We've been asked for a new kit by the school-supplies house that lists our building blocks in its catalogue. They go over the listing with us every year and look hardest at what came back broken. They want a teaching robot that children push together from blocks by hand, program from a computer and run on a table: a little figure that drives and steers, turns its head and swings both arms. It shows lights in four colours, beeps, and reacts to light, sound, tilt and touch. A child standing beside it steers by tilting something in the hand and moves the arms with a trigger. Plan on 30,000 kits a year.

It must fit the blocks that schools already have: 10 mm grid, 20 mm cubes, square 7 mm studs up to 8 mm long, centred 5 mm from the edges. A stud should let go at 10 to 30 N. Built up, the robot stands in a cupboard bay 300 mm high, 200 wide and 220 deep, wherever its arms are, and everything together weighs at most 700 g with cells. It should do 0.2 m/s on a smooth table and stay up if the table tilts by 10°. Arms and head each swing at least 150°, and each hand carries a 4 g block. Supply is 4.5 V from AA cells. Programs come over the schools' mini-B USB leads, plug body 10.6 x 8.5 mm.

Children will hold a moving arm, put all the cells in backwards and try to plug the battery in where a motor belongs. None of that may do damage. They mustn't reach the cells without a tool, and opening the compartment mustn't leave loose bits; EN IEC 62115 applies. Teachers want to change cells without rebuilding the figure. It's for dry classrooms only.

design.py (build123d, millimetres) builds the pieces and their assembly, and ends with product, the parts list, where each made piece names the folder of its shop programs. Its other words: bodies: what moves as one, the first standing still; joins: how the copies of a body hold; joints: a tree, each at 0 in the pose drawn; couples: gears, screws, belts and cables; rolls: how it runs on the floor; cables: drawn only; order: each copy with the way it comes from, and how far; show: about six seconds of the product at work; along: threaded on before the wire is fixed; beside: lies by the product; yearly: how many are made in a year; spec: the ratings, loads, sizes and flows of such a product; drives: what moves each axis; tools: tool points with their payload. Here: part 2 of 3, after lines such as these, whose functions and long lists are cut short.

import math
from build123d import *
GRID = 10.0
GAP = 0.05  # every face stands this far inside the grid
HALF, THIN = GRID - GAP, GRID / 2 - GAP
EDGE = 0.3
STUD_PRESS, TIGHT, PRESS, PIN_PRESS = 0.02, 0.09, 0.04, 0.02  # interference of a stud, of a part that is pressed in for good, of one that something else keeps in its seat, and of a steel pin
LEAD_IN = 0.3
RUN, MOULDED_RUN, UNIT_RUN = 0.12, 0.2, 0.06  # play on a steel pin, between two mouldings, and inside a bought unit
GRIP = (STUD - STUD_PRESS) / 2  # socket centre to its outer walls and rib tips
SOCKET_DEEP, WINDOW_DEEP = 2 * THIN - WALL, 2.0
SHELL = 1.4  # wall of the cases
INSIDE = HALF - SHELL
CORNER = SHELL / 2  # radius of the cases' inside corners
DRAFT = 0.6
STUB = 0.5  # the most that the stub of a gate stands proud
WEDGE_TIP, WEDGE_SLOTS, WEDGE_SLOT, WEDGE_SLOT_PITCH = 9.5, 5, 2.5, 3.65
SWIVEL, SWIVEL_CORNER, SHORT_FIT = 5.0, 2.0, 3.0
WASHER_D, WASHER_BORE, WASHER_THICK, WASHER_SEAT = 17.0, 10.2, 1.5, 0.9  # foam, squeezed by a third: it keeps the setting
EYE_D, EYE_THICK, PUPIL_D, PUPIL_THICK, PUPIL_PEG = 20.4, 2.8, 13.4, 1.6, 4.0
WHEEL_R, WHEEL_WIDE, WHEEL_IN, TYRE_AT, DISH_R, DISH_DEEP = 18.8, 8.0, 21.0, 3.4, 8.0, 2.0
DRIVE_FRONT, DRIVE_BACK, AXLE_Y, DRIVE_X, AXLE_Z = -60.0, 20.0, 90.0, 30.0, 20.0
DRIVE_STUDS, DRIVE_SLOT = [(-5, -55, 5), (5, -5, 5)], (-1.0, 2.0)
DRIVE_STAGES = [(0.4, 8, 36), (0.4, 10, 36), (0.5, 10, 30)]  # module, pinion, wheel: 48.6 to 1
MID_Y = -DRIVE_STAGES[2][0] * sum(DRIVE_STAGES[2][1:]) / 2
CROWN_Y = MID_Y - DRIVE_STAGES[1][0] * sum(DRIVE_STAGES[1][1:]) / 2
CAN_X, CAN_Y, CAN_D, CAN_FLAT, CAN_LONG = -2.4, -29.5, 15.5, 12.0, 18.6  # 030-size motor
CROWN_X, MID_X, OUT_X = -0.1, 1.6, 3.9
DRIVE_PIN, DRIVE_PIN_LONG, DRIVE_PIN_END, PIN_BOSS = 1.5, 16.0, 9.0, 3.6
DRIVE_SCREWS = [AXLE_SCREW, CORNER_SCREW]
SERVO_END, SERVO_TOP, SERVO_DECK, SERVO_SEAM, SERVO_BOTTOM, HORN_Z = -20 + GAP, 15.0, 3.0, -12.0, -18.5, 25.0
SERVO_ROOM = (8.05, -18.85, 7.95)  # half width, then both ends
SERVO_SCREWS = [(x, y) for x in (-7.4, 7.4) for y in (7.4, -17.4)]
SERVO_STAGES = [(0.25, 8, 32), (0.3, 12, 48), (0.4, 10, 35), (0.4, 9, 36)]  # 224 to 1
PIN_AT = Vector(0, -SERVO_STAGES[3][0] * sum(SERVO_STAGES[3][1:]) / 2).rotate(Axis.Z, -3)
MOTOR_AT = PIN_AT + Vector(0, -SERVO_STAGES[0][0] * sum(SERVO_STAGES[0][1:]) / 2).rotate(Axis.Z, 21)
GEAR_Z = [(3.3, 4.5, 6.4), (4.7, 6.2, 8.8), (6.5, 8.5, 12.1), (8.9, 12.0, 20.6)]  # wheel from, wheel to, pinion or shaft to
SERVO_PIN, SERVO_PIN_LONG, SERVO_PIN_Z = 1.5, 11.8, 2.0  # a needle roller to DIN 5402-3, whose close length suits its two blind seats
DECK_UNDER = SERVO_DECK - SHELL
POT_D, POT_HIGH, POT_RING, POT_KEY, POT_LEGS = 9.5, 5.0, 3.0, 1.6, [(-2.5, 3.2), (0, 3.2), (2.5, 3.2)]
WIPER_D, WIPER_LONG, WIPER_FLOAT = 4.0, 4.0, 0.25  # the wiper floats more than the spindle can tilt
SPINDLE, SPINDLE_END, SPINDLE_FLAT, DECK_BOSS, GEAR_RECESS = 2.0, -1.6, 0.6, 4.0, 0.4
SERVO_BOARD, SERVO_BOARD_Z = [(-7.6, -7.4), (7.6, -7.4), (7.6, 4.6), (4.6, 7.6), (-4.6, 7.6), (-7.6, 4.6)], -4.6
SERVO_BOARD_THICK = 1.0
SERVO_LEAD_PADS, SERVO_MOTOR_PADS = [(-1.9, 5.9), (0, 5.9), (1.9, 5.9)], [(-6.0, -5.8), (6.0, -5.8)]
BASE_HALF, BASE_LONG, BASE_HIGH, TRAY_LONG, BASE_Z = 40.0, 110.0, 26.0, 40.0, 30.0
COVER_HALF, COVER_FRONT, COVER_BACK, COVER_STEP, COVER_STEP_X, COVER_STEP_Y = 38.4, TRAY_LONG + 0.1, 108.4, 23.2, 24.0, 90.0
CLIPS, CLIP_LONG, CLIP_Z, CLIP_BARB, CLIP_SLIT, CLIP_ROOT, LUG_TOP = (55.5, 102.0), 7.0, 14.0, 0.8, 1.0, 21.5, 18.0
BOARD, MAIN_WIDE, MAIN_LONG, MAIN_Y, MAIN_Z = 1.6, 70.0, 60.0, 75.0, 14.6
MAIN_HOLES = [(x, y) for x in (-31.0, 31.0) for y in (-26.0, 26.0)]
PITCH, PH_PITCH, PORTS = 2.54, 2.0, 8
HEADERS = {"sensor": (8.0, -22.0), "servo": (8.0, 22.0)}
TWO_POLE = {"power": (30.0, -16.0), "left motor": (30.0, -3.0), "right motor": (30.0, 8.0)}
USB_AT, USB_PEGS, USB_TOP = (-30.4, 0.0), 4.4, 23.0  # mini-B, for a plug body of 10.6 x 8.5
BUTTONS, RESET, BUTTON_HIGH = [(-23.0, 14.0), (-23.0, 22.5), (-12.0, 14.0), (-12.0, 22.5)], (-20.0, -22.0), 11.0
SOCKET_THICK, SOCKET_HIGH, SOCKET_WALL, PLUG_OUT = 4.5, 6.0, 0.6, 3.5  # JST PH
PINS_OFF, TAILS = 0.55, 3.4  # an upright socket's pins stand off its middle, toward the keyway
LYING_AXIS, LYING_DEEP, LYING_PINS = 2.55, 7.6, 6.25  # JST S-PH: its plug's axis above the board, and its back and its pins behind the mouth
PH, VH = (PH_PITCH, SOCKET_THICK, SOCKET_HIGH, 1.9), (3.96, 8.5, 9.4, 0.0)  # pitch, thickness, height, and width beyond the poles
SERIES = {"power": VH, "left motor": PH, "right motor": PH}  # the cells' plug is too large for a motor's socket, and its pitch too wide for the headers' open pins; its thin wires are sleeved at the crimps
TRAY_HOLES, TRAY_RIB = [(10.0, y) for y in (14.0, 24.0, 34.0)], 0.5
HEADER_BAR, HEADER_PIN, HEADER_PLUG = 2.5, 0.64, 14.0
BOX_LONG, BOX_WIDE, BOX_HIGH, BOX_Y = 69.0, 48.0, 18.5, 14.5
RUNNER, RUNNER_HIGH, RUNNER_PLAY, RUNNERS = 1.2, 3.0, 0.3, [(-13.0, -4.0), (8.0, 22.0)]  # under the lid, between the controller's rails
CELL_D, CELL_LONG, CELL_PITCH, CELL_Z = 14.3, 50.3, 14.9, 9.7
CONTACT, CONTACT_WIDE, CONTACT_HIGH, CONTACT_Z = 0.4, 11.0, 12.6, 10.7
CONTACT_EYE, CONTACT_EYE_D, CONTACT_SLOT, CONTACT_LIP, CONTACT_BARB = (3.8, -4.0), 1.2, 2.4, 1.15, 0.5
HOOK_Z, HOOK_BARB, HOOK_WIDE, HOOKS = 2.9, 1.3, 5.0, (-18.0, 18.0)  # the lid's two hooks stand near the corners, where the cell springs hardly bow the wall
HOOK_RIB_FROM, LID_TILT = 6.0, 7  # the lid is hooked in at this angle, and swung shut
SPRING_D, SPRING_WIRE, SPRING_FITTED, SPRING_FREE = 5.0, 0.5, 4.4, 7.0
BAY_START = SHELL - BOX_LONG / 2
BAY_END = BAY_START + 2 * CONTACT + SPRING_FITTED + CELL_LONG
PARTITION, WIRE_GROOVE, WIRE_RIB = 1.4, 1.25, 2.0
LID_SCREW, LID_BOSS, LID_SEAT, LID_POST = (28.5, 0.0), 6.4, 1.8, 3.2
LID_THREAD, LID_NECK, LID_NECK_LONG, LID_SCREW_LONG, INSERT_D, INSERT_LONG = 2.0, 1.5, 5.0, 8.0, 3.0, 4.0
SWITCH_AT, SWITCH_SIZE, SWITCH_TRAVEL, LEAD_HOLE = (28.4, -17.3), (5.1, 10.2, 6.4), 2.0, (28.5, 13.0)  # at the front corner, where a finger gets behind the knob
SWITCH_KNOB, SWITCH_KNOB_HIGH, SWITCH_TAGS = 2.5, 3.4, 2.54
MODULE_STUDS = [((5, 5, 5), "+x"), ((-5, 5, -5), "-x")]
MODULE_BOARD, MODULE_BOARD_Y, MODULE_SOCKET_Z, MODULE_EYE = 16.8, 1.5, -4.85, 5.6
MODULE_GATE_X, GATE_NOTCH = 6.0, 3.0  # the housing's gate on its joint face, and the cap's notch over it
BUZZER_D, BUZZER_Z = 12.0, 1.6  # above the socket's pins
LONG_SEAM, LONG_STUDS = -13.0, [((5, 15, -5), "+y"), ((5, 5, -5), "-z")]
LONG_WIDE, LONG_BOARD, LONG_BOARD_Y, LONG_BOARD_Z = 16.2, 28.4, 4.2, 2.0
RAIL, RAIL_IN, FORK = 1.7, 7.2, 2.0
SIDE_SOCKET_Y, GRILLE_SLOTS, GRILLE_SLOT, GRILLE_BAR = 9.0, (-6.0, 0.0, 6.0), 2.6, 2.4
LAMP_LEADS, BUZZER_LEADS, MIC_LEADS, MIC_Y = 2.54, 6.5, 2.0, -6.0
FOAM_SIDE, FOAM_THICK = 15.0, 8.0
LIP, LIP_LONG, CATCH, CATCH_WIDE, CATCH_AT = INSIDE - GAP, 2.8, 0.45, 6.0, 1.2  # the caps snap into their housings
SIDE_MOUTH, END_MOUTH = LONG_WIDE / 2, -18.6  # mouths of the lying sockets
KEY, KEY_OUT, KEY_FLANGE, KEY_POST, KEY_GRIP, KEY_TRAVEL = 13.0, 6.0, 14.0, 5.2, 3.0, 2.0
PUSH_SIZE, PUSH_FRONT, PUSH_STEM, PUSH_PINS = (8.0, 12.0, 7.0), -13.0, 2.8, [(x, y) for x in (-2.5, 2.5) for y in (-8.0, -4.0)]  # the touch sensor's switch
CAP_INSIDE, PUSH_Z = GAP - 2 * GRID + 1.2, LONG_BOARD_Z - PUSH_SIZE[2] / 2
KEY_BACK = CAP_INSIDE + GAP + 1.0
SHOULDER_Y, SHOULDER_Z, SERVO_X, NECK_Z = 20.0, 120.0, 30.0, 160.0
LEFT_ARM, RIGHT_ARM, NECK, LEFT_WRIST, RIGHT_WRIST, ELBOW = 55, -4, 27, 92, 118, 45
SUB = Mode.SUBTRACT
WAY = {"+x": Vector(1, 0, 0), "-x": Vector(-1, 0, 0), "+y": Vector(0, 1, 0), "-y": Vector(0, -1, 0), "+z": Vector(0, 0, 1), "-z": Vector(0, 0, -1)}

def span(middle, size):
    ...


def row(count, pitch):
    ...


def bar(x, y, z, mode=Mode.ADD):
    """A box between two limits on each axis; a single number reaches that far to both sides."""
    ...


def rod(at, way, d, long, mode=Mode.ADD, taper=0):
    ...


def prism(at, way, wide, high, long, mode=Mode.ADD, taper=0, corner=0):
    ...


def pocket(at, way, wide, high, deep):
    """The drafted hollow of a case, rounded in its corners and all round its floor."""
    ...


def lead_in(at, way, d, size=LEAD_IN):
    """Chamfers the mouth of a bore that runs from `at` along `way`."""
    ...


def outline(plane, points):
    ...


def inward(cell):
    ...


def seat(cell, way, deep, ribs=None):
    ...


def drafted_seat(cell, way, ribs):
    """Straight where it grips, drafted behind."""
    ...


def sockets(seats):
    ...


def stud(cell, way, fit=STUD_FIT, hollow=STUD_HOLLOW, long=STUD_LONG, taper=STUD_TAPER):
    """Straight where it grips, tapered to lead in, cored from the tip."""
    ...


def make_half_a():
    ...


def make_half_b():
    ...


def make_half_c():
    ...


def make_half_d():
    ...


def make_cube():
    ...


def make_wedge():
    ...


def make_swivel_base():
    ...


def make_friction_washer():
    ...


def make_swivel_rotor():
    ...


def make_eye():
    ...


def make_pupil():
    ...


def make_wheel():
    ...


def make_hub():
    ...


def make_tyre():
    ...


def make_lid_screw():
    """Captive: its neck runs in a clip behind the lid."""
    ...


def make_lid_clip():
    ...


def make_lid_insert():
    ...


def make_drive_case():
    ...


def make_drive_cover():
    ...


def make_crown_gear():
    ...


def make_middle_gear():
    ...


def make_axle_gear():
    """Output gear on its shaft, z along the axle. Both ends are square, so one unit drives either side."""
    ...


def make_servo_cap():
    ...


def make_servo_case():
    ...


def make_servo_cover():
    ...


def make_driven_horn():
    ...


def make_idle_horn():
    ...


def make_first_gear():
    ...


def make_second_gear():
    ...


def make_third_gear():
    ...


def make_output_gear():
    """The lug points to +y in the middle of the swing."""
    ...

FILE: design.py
def make_wiper_shaft():
    """Hollow. It grips the spindle's flat lightly and without play, and lets the spindle slide, so that it takes no thrust."""
    top = DECK_UNDER - GAP
    with BuildPart() as shaft:
        rod((0, 0, top), "-z", WIPER_D, WIPER_LONG - 2 * GAP)
        with BuildSketch(Plane.XY.offset(top)) as key:
            Circle((SPINDLE - PIN_PRESS) / 2)
            with Locations((SPINDLE_FLAT - PIN_PRESS / 2 + 1, 0)):
                Rectangle(2, 2, mode=SUB)
        extrude(key.sketch, -WIPER_LONG, mode=SUB)
        lead_in((0, 0, top), "-z", SPINDLE - PIN_PRESS)
    return shaft.part


def bare_board(points, thick, holes):
    with BuildPart() as board:
        extrude(outline(Plane.XY, points), thick, dir=(0, 0, 1))
        for x, y, d in holes:
            rod((x, y, 0), "+z", d, thick, SUB)
    return board.part


def make_servo_board():
    return bare_board(SERVO_BOARD, SERVO_BOARD_THICK, [(x, y, 0.9) for x, y in POT_LEGS + SERVO_LEAD_PADS + SERVO_MOTOR_PADS])


# ---- Controller
def pair_ribs(y):
    return ["+y" if y % 20 < 10 and y < BASE_LONG - GRID else "-y"]


SIDE_CELLS = [(s * 35, y, 5) for s in (-1, 1) for y in range(5, 100, 10)]
RAIL_CELLS = [(s * 35, y, 15) for s in (-1, 1) for y in range(5, 40, 10)]
MOTOR_CELLS = [cell for cell in SIDE_CELLS if cell[1] - AXLE_Y in [y for _, y, _ in DRIVE_STUDS]]
FRONT_CELLS = [(x, 5, 5) for x in (-25, -5, 5, 25)]
UNDER_CELLS = [(s * 25, y, 5) for s in (-1, 1) for y in range(15, 110, 10)] + [(s * 35, 105, 5) for s in (-1, 1)]


def base_hollow():
    """The drafted room above the deck: between the rails, and under the cover."""
    side, front, back, top = BASE_HALF - GAP, TRAY_LONG - GAP, BASE_LONG - GAP - SHELL, GRID - GAP
    with BuildPart() as hollow:
        prism((0, TRAY_LONG / 2, top), "+z", 2 * (side - 2 * THIN), TRAY_LONG + 2, GRID, taper=-DRAFT)
        fillet(hollow.edges().group_by(Axis.Z)[0].sort_by(SortBy.LENGTH)[:2], CORNER)  # roots of the rails
        prism((0, (front + back) / 2, top), "+z", 2 * (side - SHELL), back - front, GRID, taper=-DRAFT)
    return hollow.part


def make_controller_base():
    side, back, top = BASE_HALF - GAP, BASE_LONG - GAP, GRID - GAP
    with BuildPart() as base:
        bar(side, (GAP, back), (GAP, top))
        for s in (-1, 1):
            bar((s * side, s * (side - 2 * THIN)), (GAP, TRAY_LONG - GAP), (top, 2 * GRID - GAP))
            bar((s * side, s * (side - SHELL)), (TRAY_LONG - GAP, back), (top, top + 2))
            bar((s * side, s * (side - SHELL)), span(CLIPS[0], 15), (top, LUG_TOP))
            bar((s * side, s * (side - SHELL)), (back - 15, back), (top, LUG_TOP))
            bar((s * side, s * (side - 15)), (back - SHELL, back), (top, LUG_TOP))
            for y in CLIPS:
                bar((s * side, s * (side - SHELL)), span(y, CLIP_LONG + 0.6), (CLIP_Z, CLIP_Z + 2), SUB)
        bar(side, (back - SHELL, back), (top, top + 2))
        add(base_hollow(), mode=SUB)
        bar(span(-GRID, 1), (SHELL, TRAY_LONG - SHELL), (top, top + TRAY_RIB))  # ribs and rings on the tray's floor
        for (_, y), (_, after) in zip(TRAY_HOLES, TRAY_HOLES[1:]):
            bar(side - 2 * THIN + 0.1, span((y + after) / 2, 1), (top, top + TRAY_RIB))
        for x, y in TRAY_HOLES:
            rod((x, y, top), "+z", 6, TRAY_RIB)
        for s in (-1, 1):
            add(pocket((s * 14.6, 5, GAP), "+z", 9, 2 * GRIP, SOCKET_DEEP), mode=SUB)
            rod((s * 15, GAP, 5), "+y", 4, WINDOW_DEEP, SUB)
            for y in range(20, 110, 20):
                add(pocket((s * 10, y - 0.4, GAP), "+z", 18.4, 18.0, SOCKET_DEEP), mode=SUB)
        for x, y in TRAY_HOLES:
            rod((x, y, top + TRAY_RIB), "-z", 3.2, WINDOW_DEEP + TRAY_RIB, SUB)
        for x, y in MAIN_HOLES:
            rod((x, MAIN_Y + y, top), "+z", 4.6, MAIN_Z - top, taper=1)
            rod((x, MAIN_Y + y, MAIN_Z), "-z", 1.6, 4.9, SUB)
        for x, y in ((-17, 18), (8, 16), (8, -16), (30, 2.5), (-28, 8)):  # posts under the buttons and sockets
            rod((x, MAIN_Y + y, top), "+z", 2.4, MAIN_Z - top, taper=1)
        sockets([seat(c, "+x" if c[0] > 0 else "-x", SOCKET_DEEP, pair_ribs(c[1]) + (inward((0, 0, c[2] - GRID)) if c[1] < TRAY_LONG else [])) for c in SIDE_CELLS + RAIL_CELLS]
                + [seat(c, "-y", SOCKET_DEEP, inward((c[0], 0, 0))) for c in FRONT_CELLS]
                + [drafted_seat(c, "-z", pair_ribs(c[1]) + inward((c[0], 0, 0))) for c in UNDER_CELLS])  # underside
        sockets([seat(c, "+z", WINDOW_DEEP, pair_ribs(c[1])) for c in RAIL_CELLS]
                + [seat(c, "-z", WINDOW_DEEP, pair_ribs(c[1])) for c in MOTOR_CELLS]
                + [seat(c, "-z", WINDOW_DEEP, inward((c[0], 0, 0))) for c in FRONT_CELLS])
    return base.part


def make_controller_cover():
    foot, front = GRID - GAP, COVER_FRONT
    middle, long = (front + COVER_BACK) / 2, COVER_BACK - front
    with BuildPart() as cover:
        prism((0, middle, foot), "+z", 2 * COVER_HALF, long, BASE_HIGH - foot, taper=DRAFT, corner=1.0)
        step = (BASE_HALF, front), 2 * (BASE_HALF - COVER_STEP_X), 2 * (COVER_STEP_Y - front)  # lower over the two-pole sockets
        prism((*step[0], BASE_HIGH), "-z", step[1], step[2], BASE_HIGH - COVER_STEP, SUB, taper=1)
        with BuildPart(mode=SUB):
            add(pocket((0, middle, foot), "+z", 2 * (COVER_HALF - SHELL), long - 2 * SHELL, BASE_HIGH - SHELL - foot))
            prism((*step[0], BASE_HIGH), "-z", step[1] + 2 * SHELL, step[2] + 2 * SHELL, BASE_HIGH - COVER_STEP + SHELL, SUB, taper=1)
        for s in (-1, 1):
            for y in CLIPS:
                root, tip = s * (COVER_HALF - 0.2), s * (COVER_HALF + CLIP_BARB)
                extrude(outline(Plane.XZ.offset(-y), [(root, CLIP_Z - 0.2), (tip, CLIP_Z + 1.4), (tip, CLIP_Z + 1.8), (root, CLIP_Z + 1.8)]), CLIP_LONG / 2, both=True)
                for slit in row(2, CLIP_LONG + CLIP_SLIT):  # each barb stands on a tongue that can bend
                    bar((s * (COVER_HALF - SHELL - 0.2), s * COVER_HALF), span(y + slit, CLIP_SLIT), (foot, CLIP_ROOT), SUB)
        for x, y in HEADERS.values():
            bar(span(x, PORTS * PITCH + 1.2), span(MAIN_Y + y, 3 * PITCH + 1.2), (COVER_STEP, BASE_HIGH), SUB)
        for port, (x, y) in TWO_POLE.items():
            bar(span(x + PINS_OFF, SERIES[port][1] + 1.5), span(MAIN_Y + y, socket_wide(2, SERIES[port]) + 1.5), (COVER_STEP - SHELL, COVER_STEP), SUB)
        for x, y in [*BUTTONS, RESET]:
            rod((x, MAIN_Y + y, BASE_HIGH), "-z", 6, SHELL, SUB)
        bar((-BASE_HALF, SHELL + 0.5 - COVER_HALF), span(MAIN_Y + USB_AT[1], 12), (foot + 2, USB_TOP), SUB)  # mini-B plug
    return cover.part


def rectangle(wide, long):
    return [(-wide / 2, -long / 2), (wide / 2, -long / 2), (wide / 2, long / 2), (-wide / 2, long / 2)]


def make_main_board():
    holes = [(x, y, 2.4) for x, y in MAIN_HOLES] + [(x, y + d, 0.4 * SERIES[port][0]) for port, (x, y) in TWO_POLE.items() for d in row(2, SERIES[port][0])]
    holes += [(x + u, y + v, 1.0) for x, y in HEADERS.values() for u in row(PORTS, PITCH) for v in row(3, PITCH)]
    holes += [(USB_AT[0], USB_AT[1] + y, 1.0) for y in row(2, USB_PEGS)]
    return bare_board(rectangle(MAIN_WIDE, MAIN_LONG), BOARD, holes)


def make_header():
    with BuildPart() as header:
        bar(PORTS * PITCH / 2, 1.5 * PITCH, (0, HEADER_BAR))
        with Locations((0, 0, 3.2)), GridLocations(PITCH, PITCH, PORTS, 3):
            Box(HEADER_PIN, HEADER_PIN, 10.6)
    return header.part


def make_button():
    """Tact switch with a long stem."""
    with BuildPart() as button:
        bar(3, 3, (0, 3.5))
        rod((0, 0, 3.5), "+z", 3.5, BUTTON_HIGH - 3.5, taper=1.5)
        with Locations((0, 0, 0.15)), GridLocations(7, 4.5, 2, 2):
            Box(2, 0.7, 0.3)
    return button.part


def header_plug(rows):
    with BuildPart() as plug:
        bar(rows * PITCH / 2 - 0.02, 1.5 * PITCH, (0, HEADER_PLUG))
        with Locations((0, 0, 3.2)), GridLocations(PITCH, PITCH, rows, 3):
            Box(HEADER_PIN - 0.02, HEADER_PIN - 0.02, 6.4, mode=SUB)
    return plug.part


def socket_wide(poles, series=PH):
    return poles * series[0] + series[3]


def lead_socket(poles, series=PH, lying=False):
    """Shrouded socket with a keyway; the plug comes from +z. A lying one has its board on the -y side."""
    pitch, thick, high, _ = series
    x = socket_wide(poles, series) / 2
    with BuildPart() as shroud:
        bar(x, (-LYING_AXIS if lying else -thick / 2, thick / 2), (high - LYING_DEEP if lying else 0, high))
        bar(x - SOCKET_WALL, thick / 2 - SOCKET_WALL, (1.2, high), SUB)
        bar(0.6, (0, thick / 2), (2.5, high), SUB)
        for pole in row(poles, pitch):
            rod((pole, -LYING_AXIS, high - LYING_PINS) if lying else (pole, PINS_OFF, 0), "-y" if lying else "-z", 0.3 * pitch, TAILS)
    return shroud.part


def lead_plug(poles, series=PH):
    _, thick, high, _ = series
    x = socket_wide(poles, series) / 2
    with BuildPart() as plug:
        bar(x - SOCKET_WALL + 0.01, thick / 2 - SOCKET_WALL + 0.01, (1.2, high))
        bar(0.5, (0, thick / 2 - 0.1), (2.6, high))
        bar(x - 0.1, thick / 2 - 0.1, (high, high + PLUG_OUT))
    return plug.part


# ---- Battery box: the tray opens downward, so that the switch shows on top
def make_battery_tray():
    x, y, roof = BOX_LONG / 2, BOX_WIDE / 2, BOX_HIGH - SHELL
    wall, groove, flare = y - SHELL, y - SHELL - WIRE_GROOVE, 2 * (roof - SHELL) * math.tan(math.radians(DRAFT))
    with BuildPart() as tray:
        prism((0, 0, SHELL), "+z", BOX_LONG, BOX_WIDE, BOX_HIGH - SHELL, corner=1.5, taper=DRAFT)
        fillet(tray.edges().group_by(Axis.Z)[-1], 0.8)
        for start, end in ((BAY_START, BAY_END), (BAY_END + PARTITION, x - SHELL)):
            add(pocket(((start + end) / 2, 0, SHELL), "+z", end - start + flare, 2 * wall + flare, roof - SHELL), mode=SUB)
        for s in (-1, 1):  # fins between the cells
            prism(((BAY_START + BAY_END) / 2, s * CELL_PITCH / 2, roof), "-z", BAY_END - BAY_START - 16, 1.2, roof - CELL_Z - 3.5, taper=DRAFT)
        bar((BAY_START + 8, BAY_END + 0.1), (groove - 0.9, groove), (roof - WIRE_RIB, roof))  # pinches the minus wire in the corner above the cell
        for face, inner in ((BAY_START, 1), (BAY_END, -1)):  # slots of the contacts
            bar((face - inner * 0.1, face + inner * (CONTACT + CONTACT_LIP)), (-wall - 0.1, groove), (roof - CONTACT_SLOT, roof))
            for cell_y in row(3, CELL_PITCH):  # the lips leave the cells' ends free, so that the shortest plus pip reaches its plate
                rod((face - inner * 0.02, cell_y, CELL_Z), "+x" if inner > 0 else "-x", CELL_D, CONTACT + CONTACT_LIP + 0.02, SUB)
            for cells, middle in ((1, inner * CELL_PITCH), (2, -inner * CELL_PITCH / 2)):
                bar((face, face + inner * (CONTACT - PRESS)), span(middle, contact_wide(cells) - TIGHT), (roof - CONTACT_SLOT, roof - 0.1), SUB)
        way = [(groove, roof), (wall, roof), (wall + 0.17, SHELL), (groove - 0.5, SHELL)]  # both wires are laid into the partition from the open side
        extrude(outline(Plane.YZ.offset(BAY_END), way), PARTITION, dir=(1, 0, 0), mode=SUB)
        extrude(outline(Plane.YZ.offset(BAY_END), [(-17.4, 8), (-20, 8), (-20.1, SHELL), (-17.3, SHELL)]), PARTITION, dir=(1, 0, 0), mode=SUB)
        seat_z = LID_SEAT + LID_NECK_LONG
        rod((*LID_SCREW, LID_POST), "+z", LID_BOSS, roof - LID_POST, taper=-DRAFT)
        rod((*LID_SCREW, LID_POST), "+z", 4.5, seat_z - LID_POST, SUB, taper=DRAFT)  # room for the screw's clip
        rod((*LID_SCREW, seat_z), "+z", INSERT_D, INSERT_LONG + 0.5, SUB)
        rod((*LID_SCREW, seat_z), "+z", INSERT_D - 0.1, roof - seat_z, SUB, taper=DRAFT)
        wide, long = SWITCH_SIZE[0] - TIGHT, SWITCH_SIZE[1] - TIGHT
        bar((BAY_END + PARTITION - 0.1, x - SHELL + 0.1), (-wall - 0.1, SWITCH_AT[1] + long / 2 + 1.1), (roof - 3, roof))
        prism((*SWITCH_AT, roof - 3), "+z", wide, long, 3, SUB)
        prism((*SWITCH_AT, roof - 3), "+z", wide + 2 * LEAD_IN, long + 0.4, 0.8, SUB, taper=25)
        bar(span(SWITCH_AT[0], SWITCH_KNOB + 0.6), span(SWITCH_AT[1], SWITCH_KNOB + 0.8 + SWITCH_TRAVEL), (roof, BOX_HIGH), SUB)
        bar(span(LEAD_HOLE[0], 3.4), (wall, y), span(LEAD_HOLE[1], 2.0), SUB)
        bar(span(LEAD_HOLE[0], WIRE_GROOVE), (wall, y), (SHELL, LEAD_HOLE[1]), SUB)  # the finished lead is pressed in through this slit
        for hook in HOOKS:  # these take the lid's hooks
            bar((-x, BAY_START), span(hook, HOOK_WIDE + 0.6), (HOOK_Z, HOOK_Z + 1.5), SUB)
        bar(span(BAY_START + 3.5, 1.4), span(y - 8, 6), (BOX_HIGH - 0.5, BOX_HIGH), SUB)  # nail slot
    return tray.part


def make_battery_lid():
    wall, runner = BOX_WIDE / 2 - SHELL, BASE_HALF - GAP - 2 * THIN - RUNNER_PLAY - RUNNER / 2
    with BuildPart() as lid:
        prism((0, 0, 0), "+z", BOX_LONG, BOX_WIDE, SHELL, corner=1.5)
        for s in (-1, 1):
            bar((BAY_START + 3, BAY_END - 3), (s * (wall + GAP), s * (wall + GAP - 1.2)), (SHELL, SHELL + 1.5))
            for start, end in RUNNERS:  # these keep the box on the rails; it slides in from the front
                prism((s * runner, (start + end) / 2, 0), "-z", RUNNER, end - start, RUNNER_HIGH, taper=1, corner=0.5)
        for x in (-15, 5):  # ribs that keep the cells up
            bar(span(x, 1.2), wall - 1, (SHELL, CELL_Z - CELL_D / 2 - GAP))
        top, root, tip = CONTACT_Z - CONTACT_HIGH / 2 - 0.1, BAY_START, BAY_START - HOOK_BARB
        bar((BAY_END - 1.2, BAY_END), 17, (SHELL, top))  # this rib and the two behind the hooks keep the contacts in their slots
        for s, hook in zip((-1, 1), HOOKS):  # the middle cell's end passes between them as the lid is hooked in
            bar((root, root + 1.2), (s * HOOK_RIB_FROM, hook + s * HOOK_WIDE / 2), (SHELL, top))
            extrude(outline(Plane.XZ.offset(-hook), [(root, HOOK_Z + 0.15), (root, top), (tip, HOOK_Z + 0.75), (tip, HOOK_Z + 0.15)]), HOOK_WIDE / 2, both=True)
        prism((SWITCH_AT[0] + 2, SWITCH_AT[1], SHELL), "+z", 1.4, 7, BOX_HIGH - 2 * SHELL - SWITCH_SIZE[2] - 0.1, taper=DRAFT)  # takes a finger's push on the switch
        rod((*LID_SCREW, SHELL), "+z", LID_BOSS, LID_POST - SHELL)
        rod((*LID_SCREW, 0), "+z", LID_THREAD + 0.2, LID_POST, SUB)
        rod((*LID_SCREW, 0), "+z", 4.3, LID_SEAT, SUB)
    return lid.part


def contact_wide(cells):
    return (cells - 1) * CELL_PITCH + CONTACT_WIDE


def contact_outline(cells):
    """A barb on each edge bites into the end of the slot."""
    x, y = contact_wide(cells) / 2, CONTACT_HIGH / 2
    edge = [(x - 0.6, -y), (x, 0.6 - y), (x, y - 3.6), (x - CONTACT_BARB, y - 2.8), (x - CONTACT_BARB, y - 1.8), (x, y - 1.8), (x, y - 1.2), (x - CONTACT_BARB, y)]
    return edge + [(-u, v) for u, v in edge[::-1]]


def contact_plate(cells):
    with BuildPart() as plate:
        extrude(outline(Plane.XY, contact_outline(cells)), CONTACT, dir=(0, 0, 1))
        if cells == 1:
            rod((*CONTACT_EYE, 0), "+z", CONTACT_EYE_D, CONTACT, SUB)  # the wire is soldered in here
    return plate.part


def make_link_contact():
    return contact_plate(2)


def make_end_contact():
    return contact_plate(1)


def make_cell_spring():
    with BuildPart() as spring:
        rod((0, 0, 0), "+z", SPRING_D, SPRING_FITTED)
        rod((0, 0, 0), "+z", SPRING_D - 2 * SPRING_WIRE, SPRING_FITTED, SUB)
    return spring.part


def make_cell():
    r = CELL_D / 2
    with BuildPart() as cell:  # IEC LR6
        revolve(outline(Plane.XZ, [(0, 0), (r - 0.4, 0), (r, 0.5), (r, 48.6), (r - 0.4, 49.1), (2.55, 49.1), (2.55, CELL_LONG), (0, CELL_LONG)]), Axis.Z)
    return cell.part


def make_switch():
    wide, long, high = SWITCH_SIZE
    with BuildPart() as body:
        bar(wide / 2, long / 2, (-high, 0))
        chamfer(body.edges().group_by(Axis.Z)[-1], 0.2)
        bar(1.95, 2.8 + SWITCH_TRAVEL / 2, (-1.8, -0.4), SUB)
        bar(SWITCH_KNOB / 2 + 0.1, (SWITCH_KNOB + SWITCH_TRAVEL) / 2 + 0.2, (-0.4, 0), SUB)
        for y in row(3, SWITCH_TAGS):
            bar(0.3, span(y, 1.2), (-high - 2.5, -high))
    return body.part


def make_switch_slider():
    with BuildPart() as slider:
        bar(1.9, 2.8, (-1.75, -0.45))
        bar(SWITCH_KNOB / 2, SWITCH_KNOB / 2, (-0.45, SWITCH_KNOB_HIGH))
    return slider.part


# ---- Modules
def cap_lip(seam, way):
    """A square lip that reaches from the seam into the housing, with a barb above and below."""
    prism((0, seam, 0), "+y" if way > 0 else "-y", 2 * LIP, 2 * LIP, LIP_LONG, corner=CORNER)
    for s in (-1, 1):
        barb = [(CATCH_AT + 0.15, LIP), (CATCH_AT + 0.15, LIP + CATCH), (CATCH_AT + 0.5, LIP + CATCH), (LIP_LONG, LIP)]
        extrude(outline(Plane.YZ, [(seam + way * y, s * z) for y, z in barb]), CATCH_WIDE / 2, both=True)


def cap_windows(seam, way):
    for s in (-1, 1):
        bar(CATCH_WIDE / 2 + 0.2, (seam + way * CATCH_AT, seam + way * (LIP_LONG + 0.1)), (s * (LIP - GAP), s * HALF), SUB)

def make_module_housing():
    with BuildPart() as housing:
        bar(HALF, HALF, HALF)
        chamfer(housing.edges(), EDGE)
        bar(HALF, (INSIDE, HALF), HALF, SUB)
        bar(INSIDE, (MODULE_BOARD_Y, INSIDE), INSIDE, SUB)
        add(pocket((0, MODULE_BOARD_Y, 0), "-y", 2 * INSIDE - 1.2, 2 * INSIDE - 1.2, MODULE_BOARD_Y + INSIDE), mode=SUB)
        bar(MODULE_EYE / 2, (-HALF, -INSIDE), MODULE_EYE / 2, SUB)
        cap_windows(INSIDE, -1)
        for cell, way in MODULE_STUDS:
            stud(cell, way)
    return housing.part


def make_module_cap():
    with BuildPart() as cap:
        bar(HALF, HALF, HALF)
        chamfer(cap.edges(), EDGE)
        bar(HALF, (-HALF, INSIDE), HALF, SUB)
        cap_lip(INSIDE, -1)
        bar(LIP - 1.2, (INSIDE - LIP_LONG, INSIDE), LIP - 1.2, SUB)
        for s in (-1, 1):  # these hold the board on its ledge
            prism((s * (LIP - 0.6), INSIDE - LIP_LONG, 0), "-y", 1.2, 10, INSIDE - LIP_LONG - MODULE_BOARD_Y - BOARD, taper=1)
        bar(socket_wide(3) / 2 + 0.2, (INSIDE, HALF), span(MODULE_SOCKET_Z, SOCKET_THICK + 0.4), SUB)
        bar(span(MODULE_GATE_X, GATE_NOTCH), (INSIDE, INSIDE + STUB), (-HALF, -LIP), SUB)  # takes the stub of the housing's gate
    return cap.part


MODULE_POLES = [(x, MODULE_SOCKET_Z - PINS_OFF) for x in row(3, PH_PITCH)]
BUZZER_POLES = [(x, BUZZER_Z) for x in row(2, BUZZER_LEADS)]
SIDE_POLES = [(LYING_PINS - SIDE_MOUTH, SIDE_SOCKET_Y - LONG_BOARD_Y + y) for y in row(3, PH_PITCH)]
MIC_POLES = [(x, MIC_Y - LONG_BOARD_Y) for x in row(2, MIC_LEADS)]
PUSH_POLES = [(x, y - LONG_BOARD_Y) for x, y in PUSH_PINS]
TILT_POLES, TILT_HOLE = [(x, END_MOUTH + LYING_PINS - LONG_BOARD_Y) for x in row(4, PH_PITCH)], (0, LONG_BOARD / 2 - 3.5, 3.0)


def module_board(leads):
    holes = [(x, y, 0.8) for x, y in MODULE_POLES] + [(x, y, 0.9) for x, y in leads]
    return bare_board(rectangle(MODULE_BOARD, MODULE_BOARD), BOARD, holes)


def make_lamp_board():
    return module_board([(x, 0) for x in row(2, LAMP_LEADS)])


def make_light_board():
    return module_board([(x, 0) for x in row(2, LAMP_LEADS)])


def make_buzzer_board():
    return module_board(BUZZER_POLES)


def leaded_part(d, high, leads, dome=False):
    with BuildPart() as part:
        rod((0, 0, 0), "+z", d, high)
        if dome:
            fillet(part.edges().filter_by(GeomType.CIRCLE).sort_by(Axis.Z)[-1], d / 2 - 0.1)
            rod((0, 0, 0), "+z", d + 0.8, 1.0)
        else:
            rod((0, 0, high), "-z", 2.0, 1.0, SUB)
        for x in row(2, leads):
            rod((x, 0, 0), "-z", 0.6, BOARD + 0.3)
    return part.part


def long_hollow():
    room = (0, LONG_SEAM, 0), "+y", 2 * INSIDE, 2 * INSIDE, 2 * GRID - GAP - SHELL - LONG_SEAM
    with BuildPart() as hollow:
        prism(*room, taper=DRAFT)
        bar(HALF, 2 * GRID, span(LONG_BOARD_Z + BOARD / 2, BOARD + RAIL), Mode.INTERSECT)  # the board's grooves run square to the floor
        add(pocket(*room))
    return hollow.part


def long_housing(side_window):
    back = 2 * GRID - GAP
    floor, window = back - SHELL, span(SIDE_SOCKET_Y, socket_wide(3) + 0.4)
    with BuildPart() as housing:
        bar(HALF, back, HALF)
        chamfer(housing.edges(), EDGE)
        bar(HALF, (-back, LONG_SEAM), HALF, SUB)
        add(long_hollow(), mode=SUB)
        for s in (-1, 1):  # the board slides in between these rails; the one in the way of a side socket starts behind it
            for z in row(2, BOARD + 2 * GAP + RAIL):
                tip = window[1] + EDGE if side_window and s > 0 and z < 0 else LONG_SEAM + LIP_LONG + FORK + EDGE
                prism((s * (RAIL_IN + 1), floor, LONG_BOARD_Z + BOARD / 2 + z), "-y", 2, RAIL, floor - tip, taper=DRAFT)
        cap_windows(LONG_SEAM, 1)
        if side_window:
            bar((SIDE_MOUTH, HALF), window, span(LONG_BOARD_Z - LYING_AXIS, SOCKET_THICK + 0.4), SUB)
        for cell, way in LONG_STUDS:
            stud(cell, way)
    return housing.part


def make_sound_housing():
    return long_housing(True)


def make_tilt_housing():
    return long_housing(False)


def cap_hollow():
    with BuildPart() as hollow:
        prism((0, LONG_SEAM + LIP_LONG, 0), "-y", 2 * (LIP - 1.2), 2 * (LIP - 1.2), LONG_SEAM + LIP_LONG - CAP_INSIDE, taper=DRAFT)
    return hollow.part


def long_cap(*windows):
    """Each window in the front: its middle, width, height and depth."""
    front = GAP - 2 * GRID
    with BuildPart() as cap:
        bar(HALF, -front, HALF)
        chamfer(cap.edges(), EDGE)
        bar(HALF, (LONG_SEAM, -front), HALF, SUB)
        cap_lip(LONG_SEAM, 1)
        add(cap_hollow(), mode=SUB)
        for s in (-1, 1):  # two forks hold the board's front edge
            for up, face in ((-1, LONG_BOARD_Z - GAP), (1, LONG_BOARD_Z + BOARD + GAP)):
                prong = [(LONG_SEAM + LIP_LONG + y, face + up * z) for y, z in ((0, 0), (FORK - 0.7, 0), (FORK, 0.4), (FORK, 1.6), (0, 1.6))]
                extrude(outline(Plane.YZ.offset(s * (LIP - 1.2)), prong), 1.2 - GAP, dir=(s, 0, 0))
        for (x, z), wide, high, deep in windows:
            prism((x, front, z), "+y", wide, high, deep, SUB, taper=DRAFT)
    return cap.part


def make_grille_cap():
    return long_cap(*[((s * (GRILLE_BAR + GRID / 2), z), GRID, GRILLE_SLOT, 4) for z in GRILLE_SLOTS for s in (-1, 1)])


def make_tilt_cap():
    return long_cap(((0, LONG_BOARD_Z - LYING_AXIS), socket_wide(4) + 0.4, SOCKET_THICK + 0.4, 1.2))


def make_touch_cap():
    return long_cap(((0, 0), KEY + 2 * MOULDED_RUN, KEY + 2 * MOULDED_RUN, 1.2))


def make_touch_key():
    """A clear cup on the switch's stem; its flange stays behind the cap."""
    front = GAP - 2 * GRID - KEY_OUT
    deep, stem = KEY_BACK - front - 1.2, PUSH_STEM - PRESS
    with BuildPart() as key:
        prism((0, KEY_BACK - 1, 0), "-y", KEY, KEY, KEY_BACK - 1 - front, taper=DRAFT, corner=1.0)
        chamfer(key.edges().group_by(Axis.Y)[0], EDGE)
        prism((0, KEY_BACK, 0), "-y", KEY, KEY_FLANGE, 1, corner=1.0)  # it stands out above and below only, which leaves room for the stub of the gate at its side
        add(pocket((0, KEY_BACK, 0), "-y", KEY - 2.4, KEY - 2.4, deep), mode=SUB)
        rod((0, KEY_BACK, PUSH_Z), "-y", KEY_POST, deep, taper=-DRAFT)
        prism((0, KEY_BACK, PUSH_Z), "-y", stem, stem, KEY_GRIP, SUB)
        prism((0, KEY_BACK, PUSH_Z), "-y", stem + 2 * LEAD_IN, stem + 2 * LEAD_IN, 0.8, SUB, taper=25)
        rod((0, KEY_BACK, PUSH_Z), "-y", stem - 0.4, deep, SUB, taper=DRAFT)
    return key.part


def make_push_switch():
    wide, long, high = PUSH_SIZE
    with BuildPart() as body:
        prism((0, PUSH_FRONT, PUSH_Z), "+y", wide, high, long)
        prism((0, PUSH_FRONT, PUSH_Z), "+y", PUSH_STEM + 0.2, PUSH_STEM + 0.2, 1, SUB)
        prism((0, PUSH_FRONT + 1, PUSH_Z), "+y", 5 + UNIT_RUN, 5 + UNIT_RUN, 3 + KEY_TRAVEL, SUB)
        for x, y in PUSH_PINS:
            rod((x, y, LONG_BOARD_Z), "+z", 0.6, TAILS)
    return body.part


def make_push_stem():
    with BuildPart() as stem:
        prism((0, PUSH_FRONT + 1, PUSH_Z), "+y", 5, 5, 3)
        prism((0, PUSH_FRONT + 1, PUSH_Z), "-y", PUSH_STEM, PUSH_STEM, PUSH_FRONT + 1 - KEY_BACK + KEY_GRIP)
    return stem.part


def make_wind_foam():
    with BuildPart() as foam:
        prism((0, 0, 0), "+z", FOAM_SIDE, FOAM_SIDE, FOAM_THICK, corner=1.0)
    return foam.part


def side_board(leads):
    """Its parts face down in the housing, so its x is the housing's -x."""
    holes = [(x, y, 0.8) for x, y in SIDE_POLES] + [(x, y, 0.9) for x, y in leads]
    return bare_board(rectangle(LONG_WIDE, LONG_BOARD), BOARD, holes)


def make_sound_board():
    return side_board(MIC_POLES)


def make_touch_board():
    return side_board(PUSH_POLES)


def tilt_outline():
    """A tongue carries the socket out to the cap."""
    front_left, front_right, *back = rectangle(LONG_WIDE, LONG_BOARD)
    x, y, tip = 6.5, front_left[1], END_MOUTH - LONG_BOARD_Y + 0.2
    return [front_left, (-x, y), (-x, tip), (x, tip), (x, y), front_right, *back]


def make_tilt_board():
    return bare_board(tilt_outline(), BOARD, [(x, y, 0.8) for x, y in TILT_POLES] + [TILT_HOLE])


# ---- Where every copy stands
def at(x, y, z, axes="+x+z"):
    """A place, with the ways in which the piece's own x and z point."""
    return Plane((x, y, z), x_dir=WAY[axes[:2]], z_dir=WAY[axes[2:]]).location


def turned(about, **angle):
    return Pos(about) * Rot(**angle) * Pos(-Vector(about))


def meshed(angle, count, mate, toward):
    """The angle of a gear of `mate` teeth that lies in the direction `toward` from one of `count` teeth."""
    return toward + 180 + 180 / mate - (angle - toward) * count / mate


def bearing(a, b):
    return math.degrees(math.atan2(b.Y - a.Y, b.X - a.X))


ROBOT = Pos(0, 0, WEDGE_TIP - GRID)  # tips of the feet and the tyres on the floor
SHOULDER = (0, SHOULDER_Y, SHOULDER_Z)
HEAD = ROBOT * turned(SHOULDER, Z=NECK)
ARM = {"left": ROBOT * turned(SHOULDER, X=LEFT_ARM), "right": ROBOT * turned(SHOULDER, X=RIGHT_ARM)}
SIDE = {"left": 1, "right": -1}
FOREARM = {side: ARM[side] * Pos(s * 80, -30, 150) * Rot(X=ELBOW) * Pos(0, -5, 10) for side, s in SIDE.items()}
WRIST = {side: FOREARM[side] * at(0, 0, GRID + SWIVEL / 2, "+x-y") for side in SIDE}
HAND = {"left": WRIST["left"] * Rot(Y=LEFT_WRIST), "right": WRIST["right"] * Rot(Y=RIGHT_WRIST)}
EAR = {"left": HEAD * at(GRID + SWIVEL / 2, 0, 220, "-y+z"), "right": HEAD * at(-GRID - SWIVEL / 2, 0, 220, "+y+z")}
SERVO = {"left shoulder": ROBOT * at(SERVO_X, SHOULDER_Y, SHOULDER_Z, "+y+x"), "right shoulder": ROBOT * at(-SERVO_X, SHOULDER_Y, SHOULDER_Z, "-y-x"), "neck": ROBOT * at(0, SHOULDER_Y, NECK_Z)}
SERVO_ANGLE = {"left shoulder": LEFT_ARM, "right shoulder": -RIGHT_ARM, "neck": NECK}
DRIVE = {side: ROBOT * at(s * DRIVE_X, AXLE_Y, AXLE_Z) for side, s in SIDE.items()}
CONTROLLER = ROBOT * at(0, 0, BASE_Z)
MAIN = CONTROLLER * at(0, MAIN_Y, MAIN_Z + BOARD)
BOX = CONTROLLER * at(0, BOX_Y, 2 * GRID - GAP)
HAND_UNIT = at(137, 140, HALF, "+z-y")
MODULE = {"white lamp": ROBOT * at(-20, -10, 120, "+z-x"), "blue lamp": ROBOT * at(20, -10, 120, "+z-x"), "red lamp": ROBOT * at(-10, 0, 90, "-z+x"),
          "green lamp": ROBOT * at(10, 0, 90, "-z+x"), "buzzer": ARM["left"] * at(80, -10, 150, "+y-x"), "light": ROBOT * at(-30, 40, 90, "-y+z")}
WASHER = at(0, -GAP - WASHER_SEAT, 0, "+x+y")
MOUTH, TILT, TOUCH = HEAD * at(0, -10, 190, "-x-z"), HAND_UNIT, HAND_UNIT * at(0, 0, 30)

COPIES = {}  # label: piece, body, place


def lay(body, frame, *rows):
    for label, piece, place in rows:
        COPIES[label] = piece, body, frame * place


def places(piece):
    return [place for kind, _, place in COPIES.values() if kind == piece]


def name(label):
    piece = COPIES[label][0]
    return f"{piece}-{[k for k, v in COPIES.items() if v[0] == piece].index(label) + 1}"


lay("chassis", CONTROLLER, ("base", "Controller base", Pos()), ("cover", "Controller cover", Pos()), ("main board", "Main board", at(0, MAIN_Y, MAIN_Z)))
lay("chassis", MAIN, *[(f"board screw {k}", "Short screw", at(x, y, 0)) for k, (x, y) in enumerate(MAIN_HOLES)],
    *[(f"button {k}", "Button", at(x, y, 0)) for k, (x, y) in enumerate([*BUTTONS, RESET])],
    *[(f"{port} header", "Header", at(x, y, 0)) for port, (x, y) in HEADERS.items()],
    *[(f"{port} {part}", f"Power {part}" if SERIES[port] == VH else f"Two-pole {part}", at(x + PINS_OFF, y, 0, "+y+z")) for port, (x, y) in TWO_POLE.items() for part in ("socket", "plug")])
PORT = {"white lamp": ("sensor", 0), "blue lamp": ("sensor", 1), "red lamp": ("sensor", 2), "green lamp": ("sensor", 3), "tilt": ("sensor", 4.5), "sound": ("sensor", 6), "light": ("sensor", 7),
        "right shoulder": ("servo", 4), "neck": ("servo", 6), "left shoulder": ("servo", 5), "buzzer": ("servo", 7), "touch": ("servo", 3)}
for device, (port, number) in PORT.items():
    lay("chassis", MAIN * Pos(HEADERS[port]), (f"{device} port plug", "Double header plug" if device == "tilt" else "Header plug", at((number - (PORTS - 1) / 2) * PITCH, 0, HEADER_BAR)))

lay("chassis", ROBOT,
    ("left foot", "White cube", at(30, -10, 30, "-z+y")), ("right foot", "White cube", at(-30, -10, 30, "-x+y")),
    ("left toe", "White cube", at(30, -30, 30, "+z+y")), ("right toe", "White cube", at(-30, -30, 30, "+z+y")),  # these set the skids 130 ahead of the axle
    ("left skid", "Grey wedge", at(30, -30, 10, "-x+y")), ("right skid", "Grey wedge", at(-30, -30, 10, "-x+y")),
    ("left hip", "Half D", at(10, -10, 35, "+y-x")), ("right hip", "Half D", at(-10, -10, 35, "-y+x")), ("keel", "Half B", at(0, 0, 25, "-y-x")),
    ("retainer 1", "Half B", at(0, -25, 40, "-z+x")), ("retainer 2", "Half C", at(0, -15, 50, "-x+z")), ("retainer 3", "Half A", at(0, -20, 65, "-y-x")),
    ("left pillar 1", "Half B", at(45, 30, 40, "-y-z")), ("left pillar 2", "Half C", at(45, 30, 60, "-y-z")), ("left pillar 3", "Half C", at(45, 30, 80, "-y-z")),
    ("right pillar 1", "Half B", at(-45, 30, 40, "-y+z")), ("right pillar 2", "Half C", at(-45, 30, 60, "+y-z")), ("right pillar 3", "Half C", at(-45, 30, 80, "+y-z")),
    ("left beam", "Half C", at(30, 30, 75, "-y+x")), ("right beam", "Half C", at(-30, 30, 75, "+y-x")),
    ("left stand", "White cube", at(30, 20, 90, "-y-z")), ("right stand", "White cube", at(-30, 20, 90, "-y-z")),
    ("waist 1", "Half C", at(10, -20, 75, "-x+y")), ("waist 2", "Half C", at(-10, -20, 75, "+y+x")), ("waist 3", "Half C", at(10, 0, 75, "-y-x")), ("waist 4", "Half C", at(-10, 0, 75, "+y+x")),
    ("left belly", "Clear wedge", at(10, -20, 90, "+x-y")), ("right belly", "Clear wedge", at(-10, -20, 90, "+x-y")),
    ("rib 1", "Half C", at(30, -20, 105, "+x+y")), ("rib 2", "Half C", at(10, -20, 105, "-x-y")), ("rib 3", "Half C", at(-10, -20, 105, "+x+y")), ("rib 4", "Half C", at(-30, -20, 105, "-y+x")),
    ("rib 5", "Half C", at(30, 0, 105, "+y-x")), ("rib 6", "Half C", at(10, 0, 105, "+y-x")), ("rib 7", "Half C", at(-10, 0, 105, "+y-x")), ("rib 8", "Half C", at(-30, 0, 105, "-x-y")),
    ("bib", "Half C", at(0, -40, 105, "-x+y")), ("chest 1", "Half C", at(0, -35, 120, "-x-z")), ("chest 2", "Half C", at(0, -35, 140, "-x-z")),
    ("left lens", "Clear cube", at(20, -30, 120, "-y+z")), ("right lens", "Clear cube", at(-20, -30, 120, "+z+x")),
    ("yoke 1", "Half D", at(0, -20, 135, "-y+x")), ("yoke 2", "Half D", at(0, 0, 135, "+x+y")),
    ("left yoke 1", "Half C", at(20, -20, 135, "+y-x")), ("left yoke 2", "Half C", at(20, 0, 135, "-x-y")),
    ("right yoke 1", "Half C", at(-20, -20, 135, "-y+x")), ("right yoke 2", "Half C", at(-20, 0, 135, "-x-y")),
    ("front collar", "Half C", at(0, -5, 150, "+x-z")), ("left collar", "Half C", at(15, 10, 150, "+y-z")), ("right collar", "Half C", at(-15, 10, 150, "+y-z")))
lay("left shoulder", ARM["left"], ("left arm 1", "Half C", at(55, 20, 140, "+y-z")), ("left arm 2", "Half C", at(40, 20, 145, "+y+x")),
    ("left arm spacer", "White cube", at(70, 20, 140, "+z-x")),  # keeps the raised arm clear of a turned head
    ("left arm 3", "Half B", at(80, 5, 140)), ("left elbow", "Grey wedge", at(80, -30, 150, "-x-y")))
lay("right shoulder", ARM["right"], ("right arm 1", "Half C", at(-55, 20, 140, "-y-z")), ("right arm 2", "Half C", at(-40, 20, 145, "-y-x")),
    ("right arm spacer", "White cube", at(-70, 20, 140, "-z+x")),
    ("right arm 3", "Half B", at(-80, 5, 140)), ("right arm 4", "White cube", at(-80, -10, 150, "+x+y")), ("right elbow", "Grey wedge", at(-80, -30, 150)))
lay("neck", HEAD,
    ("left nape", "Half C", at(5, 20, 200, "+y-z")), ("right nape", "Half C", at(-5, 20, 200, "-y-z")), ("skull", "White cube", at(0, 20, 220, "-x-z")),
    ("brain", "White cube", at(0, 0, 210, "+x-y")), ("nose", "White cube", at(0, -20, 210, "+z+y")), ("crown", "Half C", at(0, 0, 225, "-x+y")),
    ("left brow", "Half C", at(20, -25, 210, "-z-x")), ("right brow", "Half C", at(-20, -25, 210, "+z+x")),
    ("left cheek", "Half B", at(20, -15, 200, "+x-z")), ("right cheek", "Half B", at(-20, -15, 200, "-x+z")))
for side, s in SIDE.items():
    lay(f"{side} shoulder", FOREARM[side], (f"{side} forearm", "White cube", at(0, 0, 0, "-y-z")))
    lay(f"{side} shoulder", WRIST[side], (f"{side} wrist base", "Swivel base", Pos()), (f"{side} wrist washer", "Friction washer", WASHER))
    lay(f"{side} wrist", HAND[side], (f"{side} wrist rotor", "Swivel rotor", Pos()), (f"{side} hand", "Half B", at(0, SWIVEL / 2 + 5, 0)))
    lay("neck", EAR[side], (f"{side} ear base", "Swivel base", Pos()), (f"{side} ear washer", "Friction washer", WASHER))
    lay(f"{side} ear", EAR[side], (f"{side} ear rotor", "Swivel rotor", Pos()))
    lay(f"{side} ear", HEAD, (f"{side} ear 1", "Half D", at(s * 20, 0, 220, "+y+z")), (f"{side} ear 2", "Half D", at(s * 25, 5, 240, "-x+z" if s > 0 else "+x+z")))
    lay("neck", HEAD * at(s * 20, -30, 200), (f"{side} eye", "Eye", Pos()), (f"{side} pupil", "Pupil", at(0, -GAP - EYE_THICK, 0)))

    middle = meshed(0, DRIVE_STAGES[2][2], DRIVE_STAGES[2][1], 180)
    crown = meshed(middle, DRIVE_STAGES[1][2], DRIVE_STAGES[1][1], 180)
    rotor = (crown - 180) * DRIVE_STAGES[0][2] / DRIVE_STAGES[0][1] + 180 / DRIVE_STAGES[0][1]
    lay("chassis", DRIVE[side], (f"{side} drive", "Drive case", Pos()), (f"{side} drive cover", "Drive cover", Pos()), (f"{side} can", "Drive motor", at(CAN_X, CAN_Y, 0, "+z+y")),
        (f"{side} drive tie", "Lead tie", at(CAN_X, DRIVE_FRONT + GAP + SHELL + 0.2, sum(DRIVE_SLOT) / 2, "+z+x")),
        *[(f"{side} drive pin {k}", "Drive pin", at(DRIVE_PIN_END, y, 0, "+y-x")) for k, y in enumerate((MID_Y, CROWN_Y))],
        *[(f"{side} drive screw {k}", "Drive screw", at(-INSIDE, y, z, "+y-x")) for k, (y, z) in enumerate(DRIVE_SCREWS)])
    lay(f"{side} rotor", DRIVE[side], (f"{side} rotor", "Drive rotor", at(CAN_X, CAN_Y, 0, "+x+y") * Rot(Z=rotor)))
    lay(f"{side} crown gear", DRIVE[side], (f"{side} crown gear", "Crown gear", at(CROWN_X, CROWN_Y, 0, "+y+x") * Rot(Z=crown)))
    lay(f"{side} middle gear", DRIVE[side], (f"{side} middle gear", "Middle gear", at(MID_X, MID_Y, 0, "+y+x") * Rot(Z=middle)))
    hub = at(s * WHEEL_IN, 0, 0, "+y+x" if s > 0 else "+y-x")
    lay(f"{side} wheel", DRIVE[side], (f"{side} axle gear", "Axle gear", at(0, 0, 0, "+y+x")), (f"{side} hub", "Hub", hub), (f"{side} wheel", "Wheel", hub), (f"{side} tyre", "Tyre", hub * Pos(0, 0, TYRE_AT)))

for servo, frame in SERVO.items():
    output, angle = Rot(Z=SERVO_ANGLE[servo]), SERVO_ANGLE[servo]
    train = [("third gear", "Third gear", Vector(), PIN_AT, GEAR_Z[2][0]), ("second gear", "Second gear", PIN_AT, Vector(), GEAR_Z[1][0]),
             ("first gear", "First gear", Vector(), PIN_AT, GEAR_Z[0][0]), ("rotor", "Servo rotor", PIN_AT, MOTOR_AT, DECK_UNDER)]
    for (label, piece, before, here, z), (_, pinion, wheel) in zip(train, SERVO_STAGES[::-1]):
        angle = meshed(angle, wheel, pinion, bearing(before, here))
        lay(f"{servo} {label}", frame, (f"{servo} {label}", piece, Pos(here + (0, 0, z)) * Rot(Z=angle)))
    lay("chassis", frame, (f"{servo} case", "Servo case", Pos()), (f"{servo} cap", "Servo cap", Pos()), (f"{servo} cover", "Servo cover", Pos()),
        (f"{servo} can", "Servo motor", Pos(MOTOR_AT + (0, 0, DECK_UNDER))), (f"{servo} pot", "Potentiometer", Pos()), (f"{servo} pin", "Servo pin", Pos(PIN_AT + (0, 0, SERVO_PIN_Z))),
        (f"{servo} board", "Servo board", at(0, 0, SERVO_BOARD_Z, "-x-z")), (f"{servo} idler", "Idle horn", at(0, 0, -HORN_Z, "-x-y" if servo == "neck" else "+x+y")),
        (f"{servo} tie", "Lead tie", at(0, SERVO_ROOM[2] - 0.1, SERVO_SEAM - 0.9, "-x-z")),
        *[(f"{servo} screw {k}", "Servo screw", at(x, y, SERVO_BOTTOM + SHELL, "+x-z")) for k, (x, y) in enumerate(SERVO_SCREWS)])
    lay(servo, frame * output, (f"{servo} output", "Output gear", Pos()), (f"{servo} wiper", "Wiper shaft", Pos()), (f"{servo} horn", "Driven horn", at(0, 0, HORN_Z, "-x+y")),
        (f"{servo} horn screw", "Horn screw", at(0, 0, HORN_Z + THIN - SOCKET_DEEP)))

for module, frame in MODULE.items():
    board, sensor = {"buzzer": ("Buzzer board", "Buzzer"), "light": ("Light board", "Phototransistor")}.get(module, ("Lamp board", module.capitalize()))
    plug = at(0, MODULE_BOARD_Y + BOARD, MODULE_SOCKET_Z, "+x+y")
    lay("left shoulder" if module == "buzzer" else "chassis", frame, (module, "Module housing", Pos()), (f"{module} cap", "Module cap", Pos()),
        (f"{module} board", board, at(0, MODULE_BOARD_Y + BOARD, 0, "+x-y")), (f"{module} element", sensor, at(0, MODULE_BOARD_Y, BUZZER_Z if module == "buzzer" else 0, "+x-y")),
        (f"{module} socket", "Three-pole socket", plug), (f"{module} plug", "Three-pole plug", plug))
long_board = at(0, LONG_BOARD_Y, LONG_BOARD_Z + BOARD, "-x-z")
side_plug, end_plug = at(SIDE_MOUTH - SOCKET_HIGH, SIDE_SOCKET_Y, LONG_BOARD_Z - LYING_AXIS, "-y+x"), at(0, END_MOUTH + SOCKET_HIGH, LONG_BOARD_Z - LYING_AXIS, "-x-y")
lay("neck", MOUTH, ("sound", "Sound housing", Pos()), ("sound cap", "Grille cap", Pos()), ("sound board", "Sound board", long_board), ("sound foam", "Wind foam", at(0, CAP_INSIDE, 0, "+x+y")),
    ("sound element", "Microphone", at(0, MIC_Y, LONG_BOARD_Z, "-x-z")), ("sound socket", "Side socket", side_plug), ("sound plug", "Three-pole plug", side_plug))
lay("chassis", TILT, ("tilt", "Tilt housing", Pos()), ("tilt cap", "Tilt cap", Pos()), ("tilt board", "Tilt board", long_board), ("tilt socket", "Four-pole socket", end_plug), ("tilt plug", "Four-pole plug", end_plug))
lay("chassis", TOUCH, ("touch", "Sound housing", Pos()), ("touch cap", "Touch cap", Pos()), ("touch board", "Touch board", long_board), ("touch element", "Push switch", Pos()),
    ("touch socket", "Side socket", side_plug), ("touch plug", "Three-pole plug", side_plug))
lay("trigger", TOUCH, ("touch stem", "Push stem", Pos()), ("touch key", "Touch key", Pos()))
# The hand unit: the tilt sensor steers, and the touch sensor above it is the trigger that moves the arms.
lay("chassis", HAND_UNIT, ("grip 1", "Half C", at(0, 30, 15, "+x-y")), ("grip 2", "Half C", at(0, 10, 15, "+x-y")), ("grip 3", "Half C", at(0, 25, 0, "-x+z")), ("thumb rest", "Clear wedge", at(0, 30, 30, "+x+y")))

# The three cells lie in series: plus of the first at the switch, minus of the last at the far end.
start, end = BAY_START + CONTACT, BAY_END - CONTACT
lay("chassis", BOX, ("tray", "Battery tray", Pos()), ("lid", "Battery lid", Pos()), ("switch", "Switch", at(*SWITCH_AT, BOX_HIGH - SHELL)),
    ("lid screw", "Lid screw", at(*LID_SCREW, LID_SEAT, "+x-z")), ("lid clip", "Lid clip", at(*LID_SCREW, LID_POST)), ("lid insert", "Lid insert", at(*LID_SCREW, LID_SEAT + LID_NECK_LONG, "+x-z")),
    ("box tie", "Lead tie", at(LEAD_HOLE[0], BOX_WIDE / 2 - SHELL - GAP, LEAD_HOLE[1], "-x-z")),
    ("plus contact", "End contact", at(BAY_END, -CELL_PITCH, CONTACT_Z, "-y-x")), ("minus contact", "End contact", at(BAY_START, CELL_PITCH, CONTACT_Z, "+y+x")),
    ("link 0", "Link contact", at(BAY_START, -CELL_PITCH / 2, CONTACT_Z, "+y+x")), ("link 1", "Link contact", at(BAY_END, CELL_PITCH / 2, CONTACT_Z, "-y-x")))
for k, y in enumerate(row(3, CELL_PITCH)):
    minus = at(end, y, CELL_Z, "+y-x") if k == 1 else at(start, y, CELL_Z, "+y+x")
    lay("chassis", BOX * minus, (f"spring {k}", "Cell spring", Pos()), (f"cell {k}", "Cell", Pos(0, 0, SPRING_FITTED)))
lay("switch", BOX, ("slider", "Switch slider", at(SWITCH_AT[0], SWITCH_AT[1] - SWITCH_TRAVEL / 2, BOX_HIGH - SHELL)))

if __name__ == "__main__":
    def copies(piece, shape):
        return [place * shape for place in places(piece)]

    cube, wedge = make_cube(), make_wedge()
    assembly = Compound(children=[
        *copies("Controller base", make_controller_base()),  # Controller base
        *copies("Controller cover", make_controller_cover()),  # Controller cover
        *copies("Main board", make_main_board()),  # Main board
        *copies("White cube", cube),  # White cube
        *copies("Clear cube", cube),  # Clear cube
        *copies("Grey wedge", wedge),  # Grey wedge
        *copies("Clear wedge", wedge),  # Clear wedge
        *copies("Half A", make_half_a()),  # Half A
        *copies("Half B", make_half_b()),  # Half B
        *copies("Half C", make_half_c()),  # Half C
        *copies("Half D", make_half_d()),  # Half D
        *copies("Swivel base", make_swivel_base()),  # Swivel base
        *copies("Swivel rotor", make_swivel_rotor()),  # Swivel rotor
        *copies("Friction washer", make_friction_washer()),  # Friction washer
        *copies("Eye", make_eye()),  # Eye
        *copies("Pupil", make_pupil()),  # Pupil
        *copies("Hub", make_hub()),  # Hub
        *copies("Wheel", make_wheel()),  # Wheel
        *copies("Drive case", make_drive_case()),  # Drive case
        *copies("Drive cover", make_drive_cover()),  # Drive cover
        *copies("Crown gear", make_crown_gear()),  # Crown gear
        *copies("Middle gear", make_middle_gear()),  # Middle gear
        *copies("Axle gear", make_axle_gear()),  # Axle gear
        *copies("Servo cap", make_servo_cap()),  # Servo cap
        *copies("Servo case", make_servo_case()),  # Servo case
        *copies("Servo cover", make_servo_cover()),  # Servo cover
        *copies("Driven horn", make_driven_horn()),  # Driven horn
        *copies("Idle horn", make_idle_horn()),  # Idle horn
        *copies("First gear", make_first_gear()),  # First gear
        *copies("Second gear", make_second_gear()),  # Second gear
        *copies("Third gear", make_third_gear()),  # Third gear
        *copies("Output gear", make_output_gear()),  # Output gear
        *copies("Servo board", make_servo_board()),  # Servo board
        *copies("Battery tray", make_battery_tray()),  # Battery tray
        *copies("Battery lid", make_battery_lid()),  # Battery lid
        *copies("End contact", make_end_contact()),  # End contact
        *copies("Link contact", make_link_contact()),  # Link contact
        *copies("Cell spring", make_cell_spring()),  # Cell spring
        *copies("Module housing", make_module_housing()),  # Module housing
        *copies("Module cap", make_module_cap()),  # Module cap
        *copies("Lamp board", make_lamp_board()),  # Lamp board
        *copies("Light board", make_light_board()),  # Light board
        *copies("Buzzer board", make_buzzer_board()),  # Buzzer board
        *copies("Sound housing", make_sound_housing()),  # Sound housing
        *copies("Grille cap", make_grille_cap()),  # Grille cap
        *copies("Wind foam", make_wind_foam()),  # Wind foam
        *copies("Sound board", make_sound_board()),  # Sound board
        *copies("Tilt housing", make_tilt_housing()),  # Tilt housing
        *copies("Tilt cap", make_tilt_cap()),  # Tilt cap
        *copies("Tilt board", make_tilt_board()),  # Tilt board
        *copies("Touch cap", make_touch_cap()),  # Touch cap
        *copies("Touch key", make_touch_key()),  # Touch key
        *copies("Touch board", make_touch_board()),  # Touch board
        *copies("Push switch", make_push_switch()),  # Push switch
        *copies("Push stem", make_push_stem()),  # Push stem
        *copies("Tyre", make_tyre()),  # Tyre
        *copies("Lid screw", make_lid_screw()),  # Lid screw
        *copies("Lid clip", make_lid_clip()),  # Lid clip
        *copies("Lid insert", make_lid_insert()),  # Lid insert
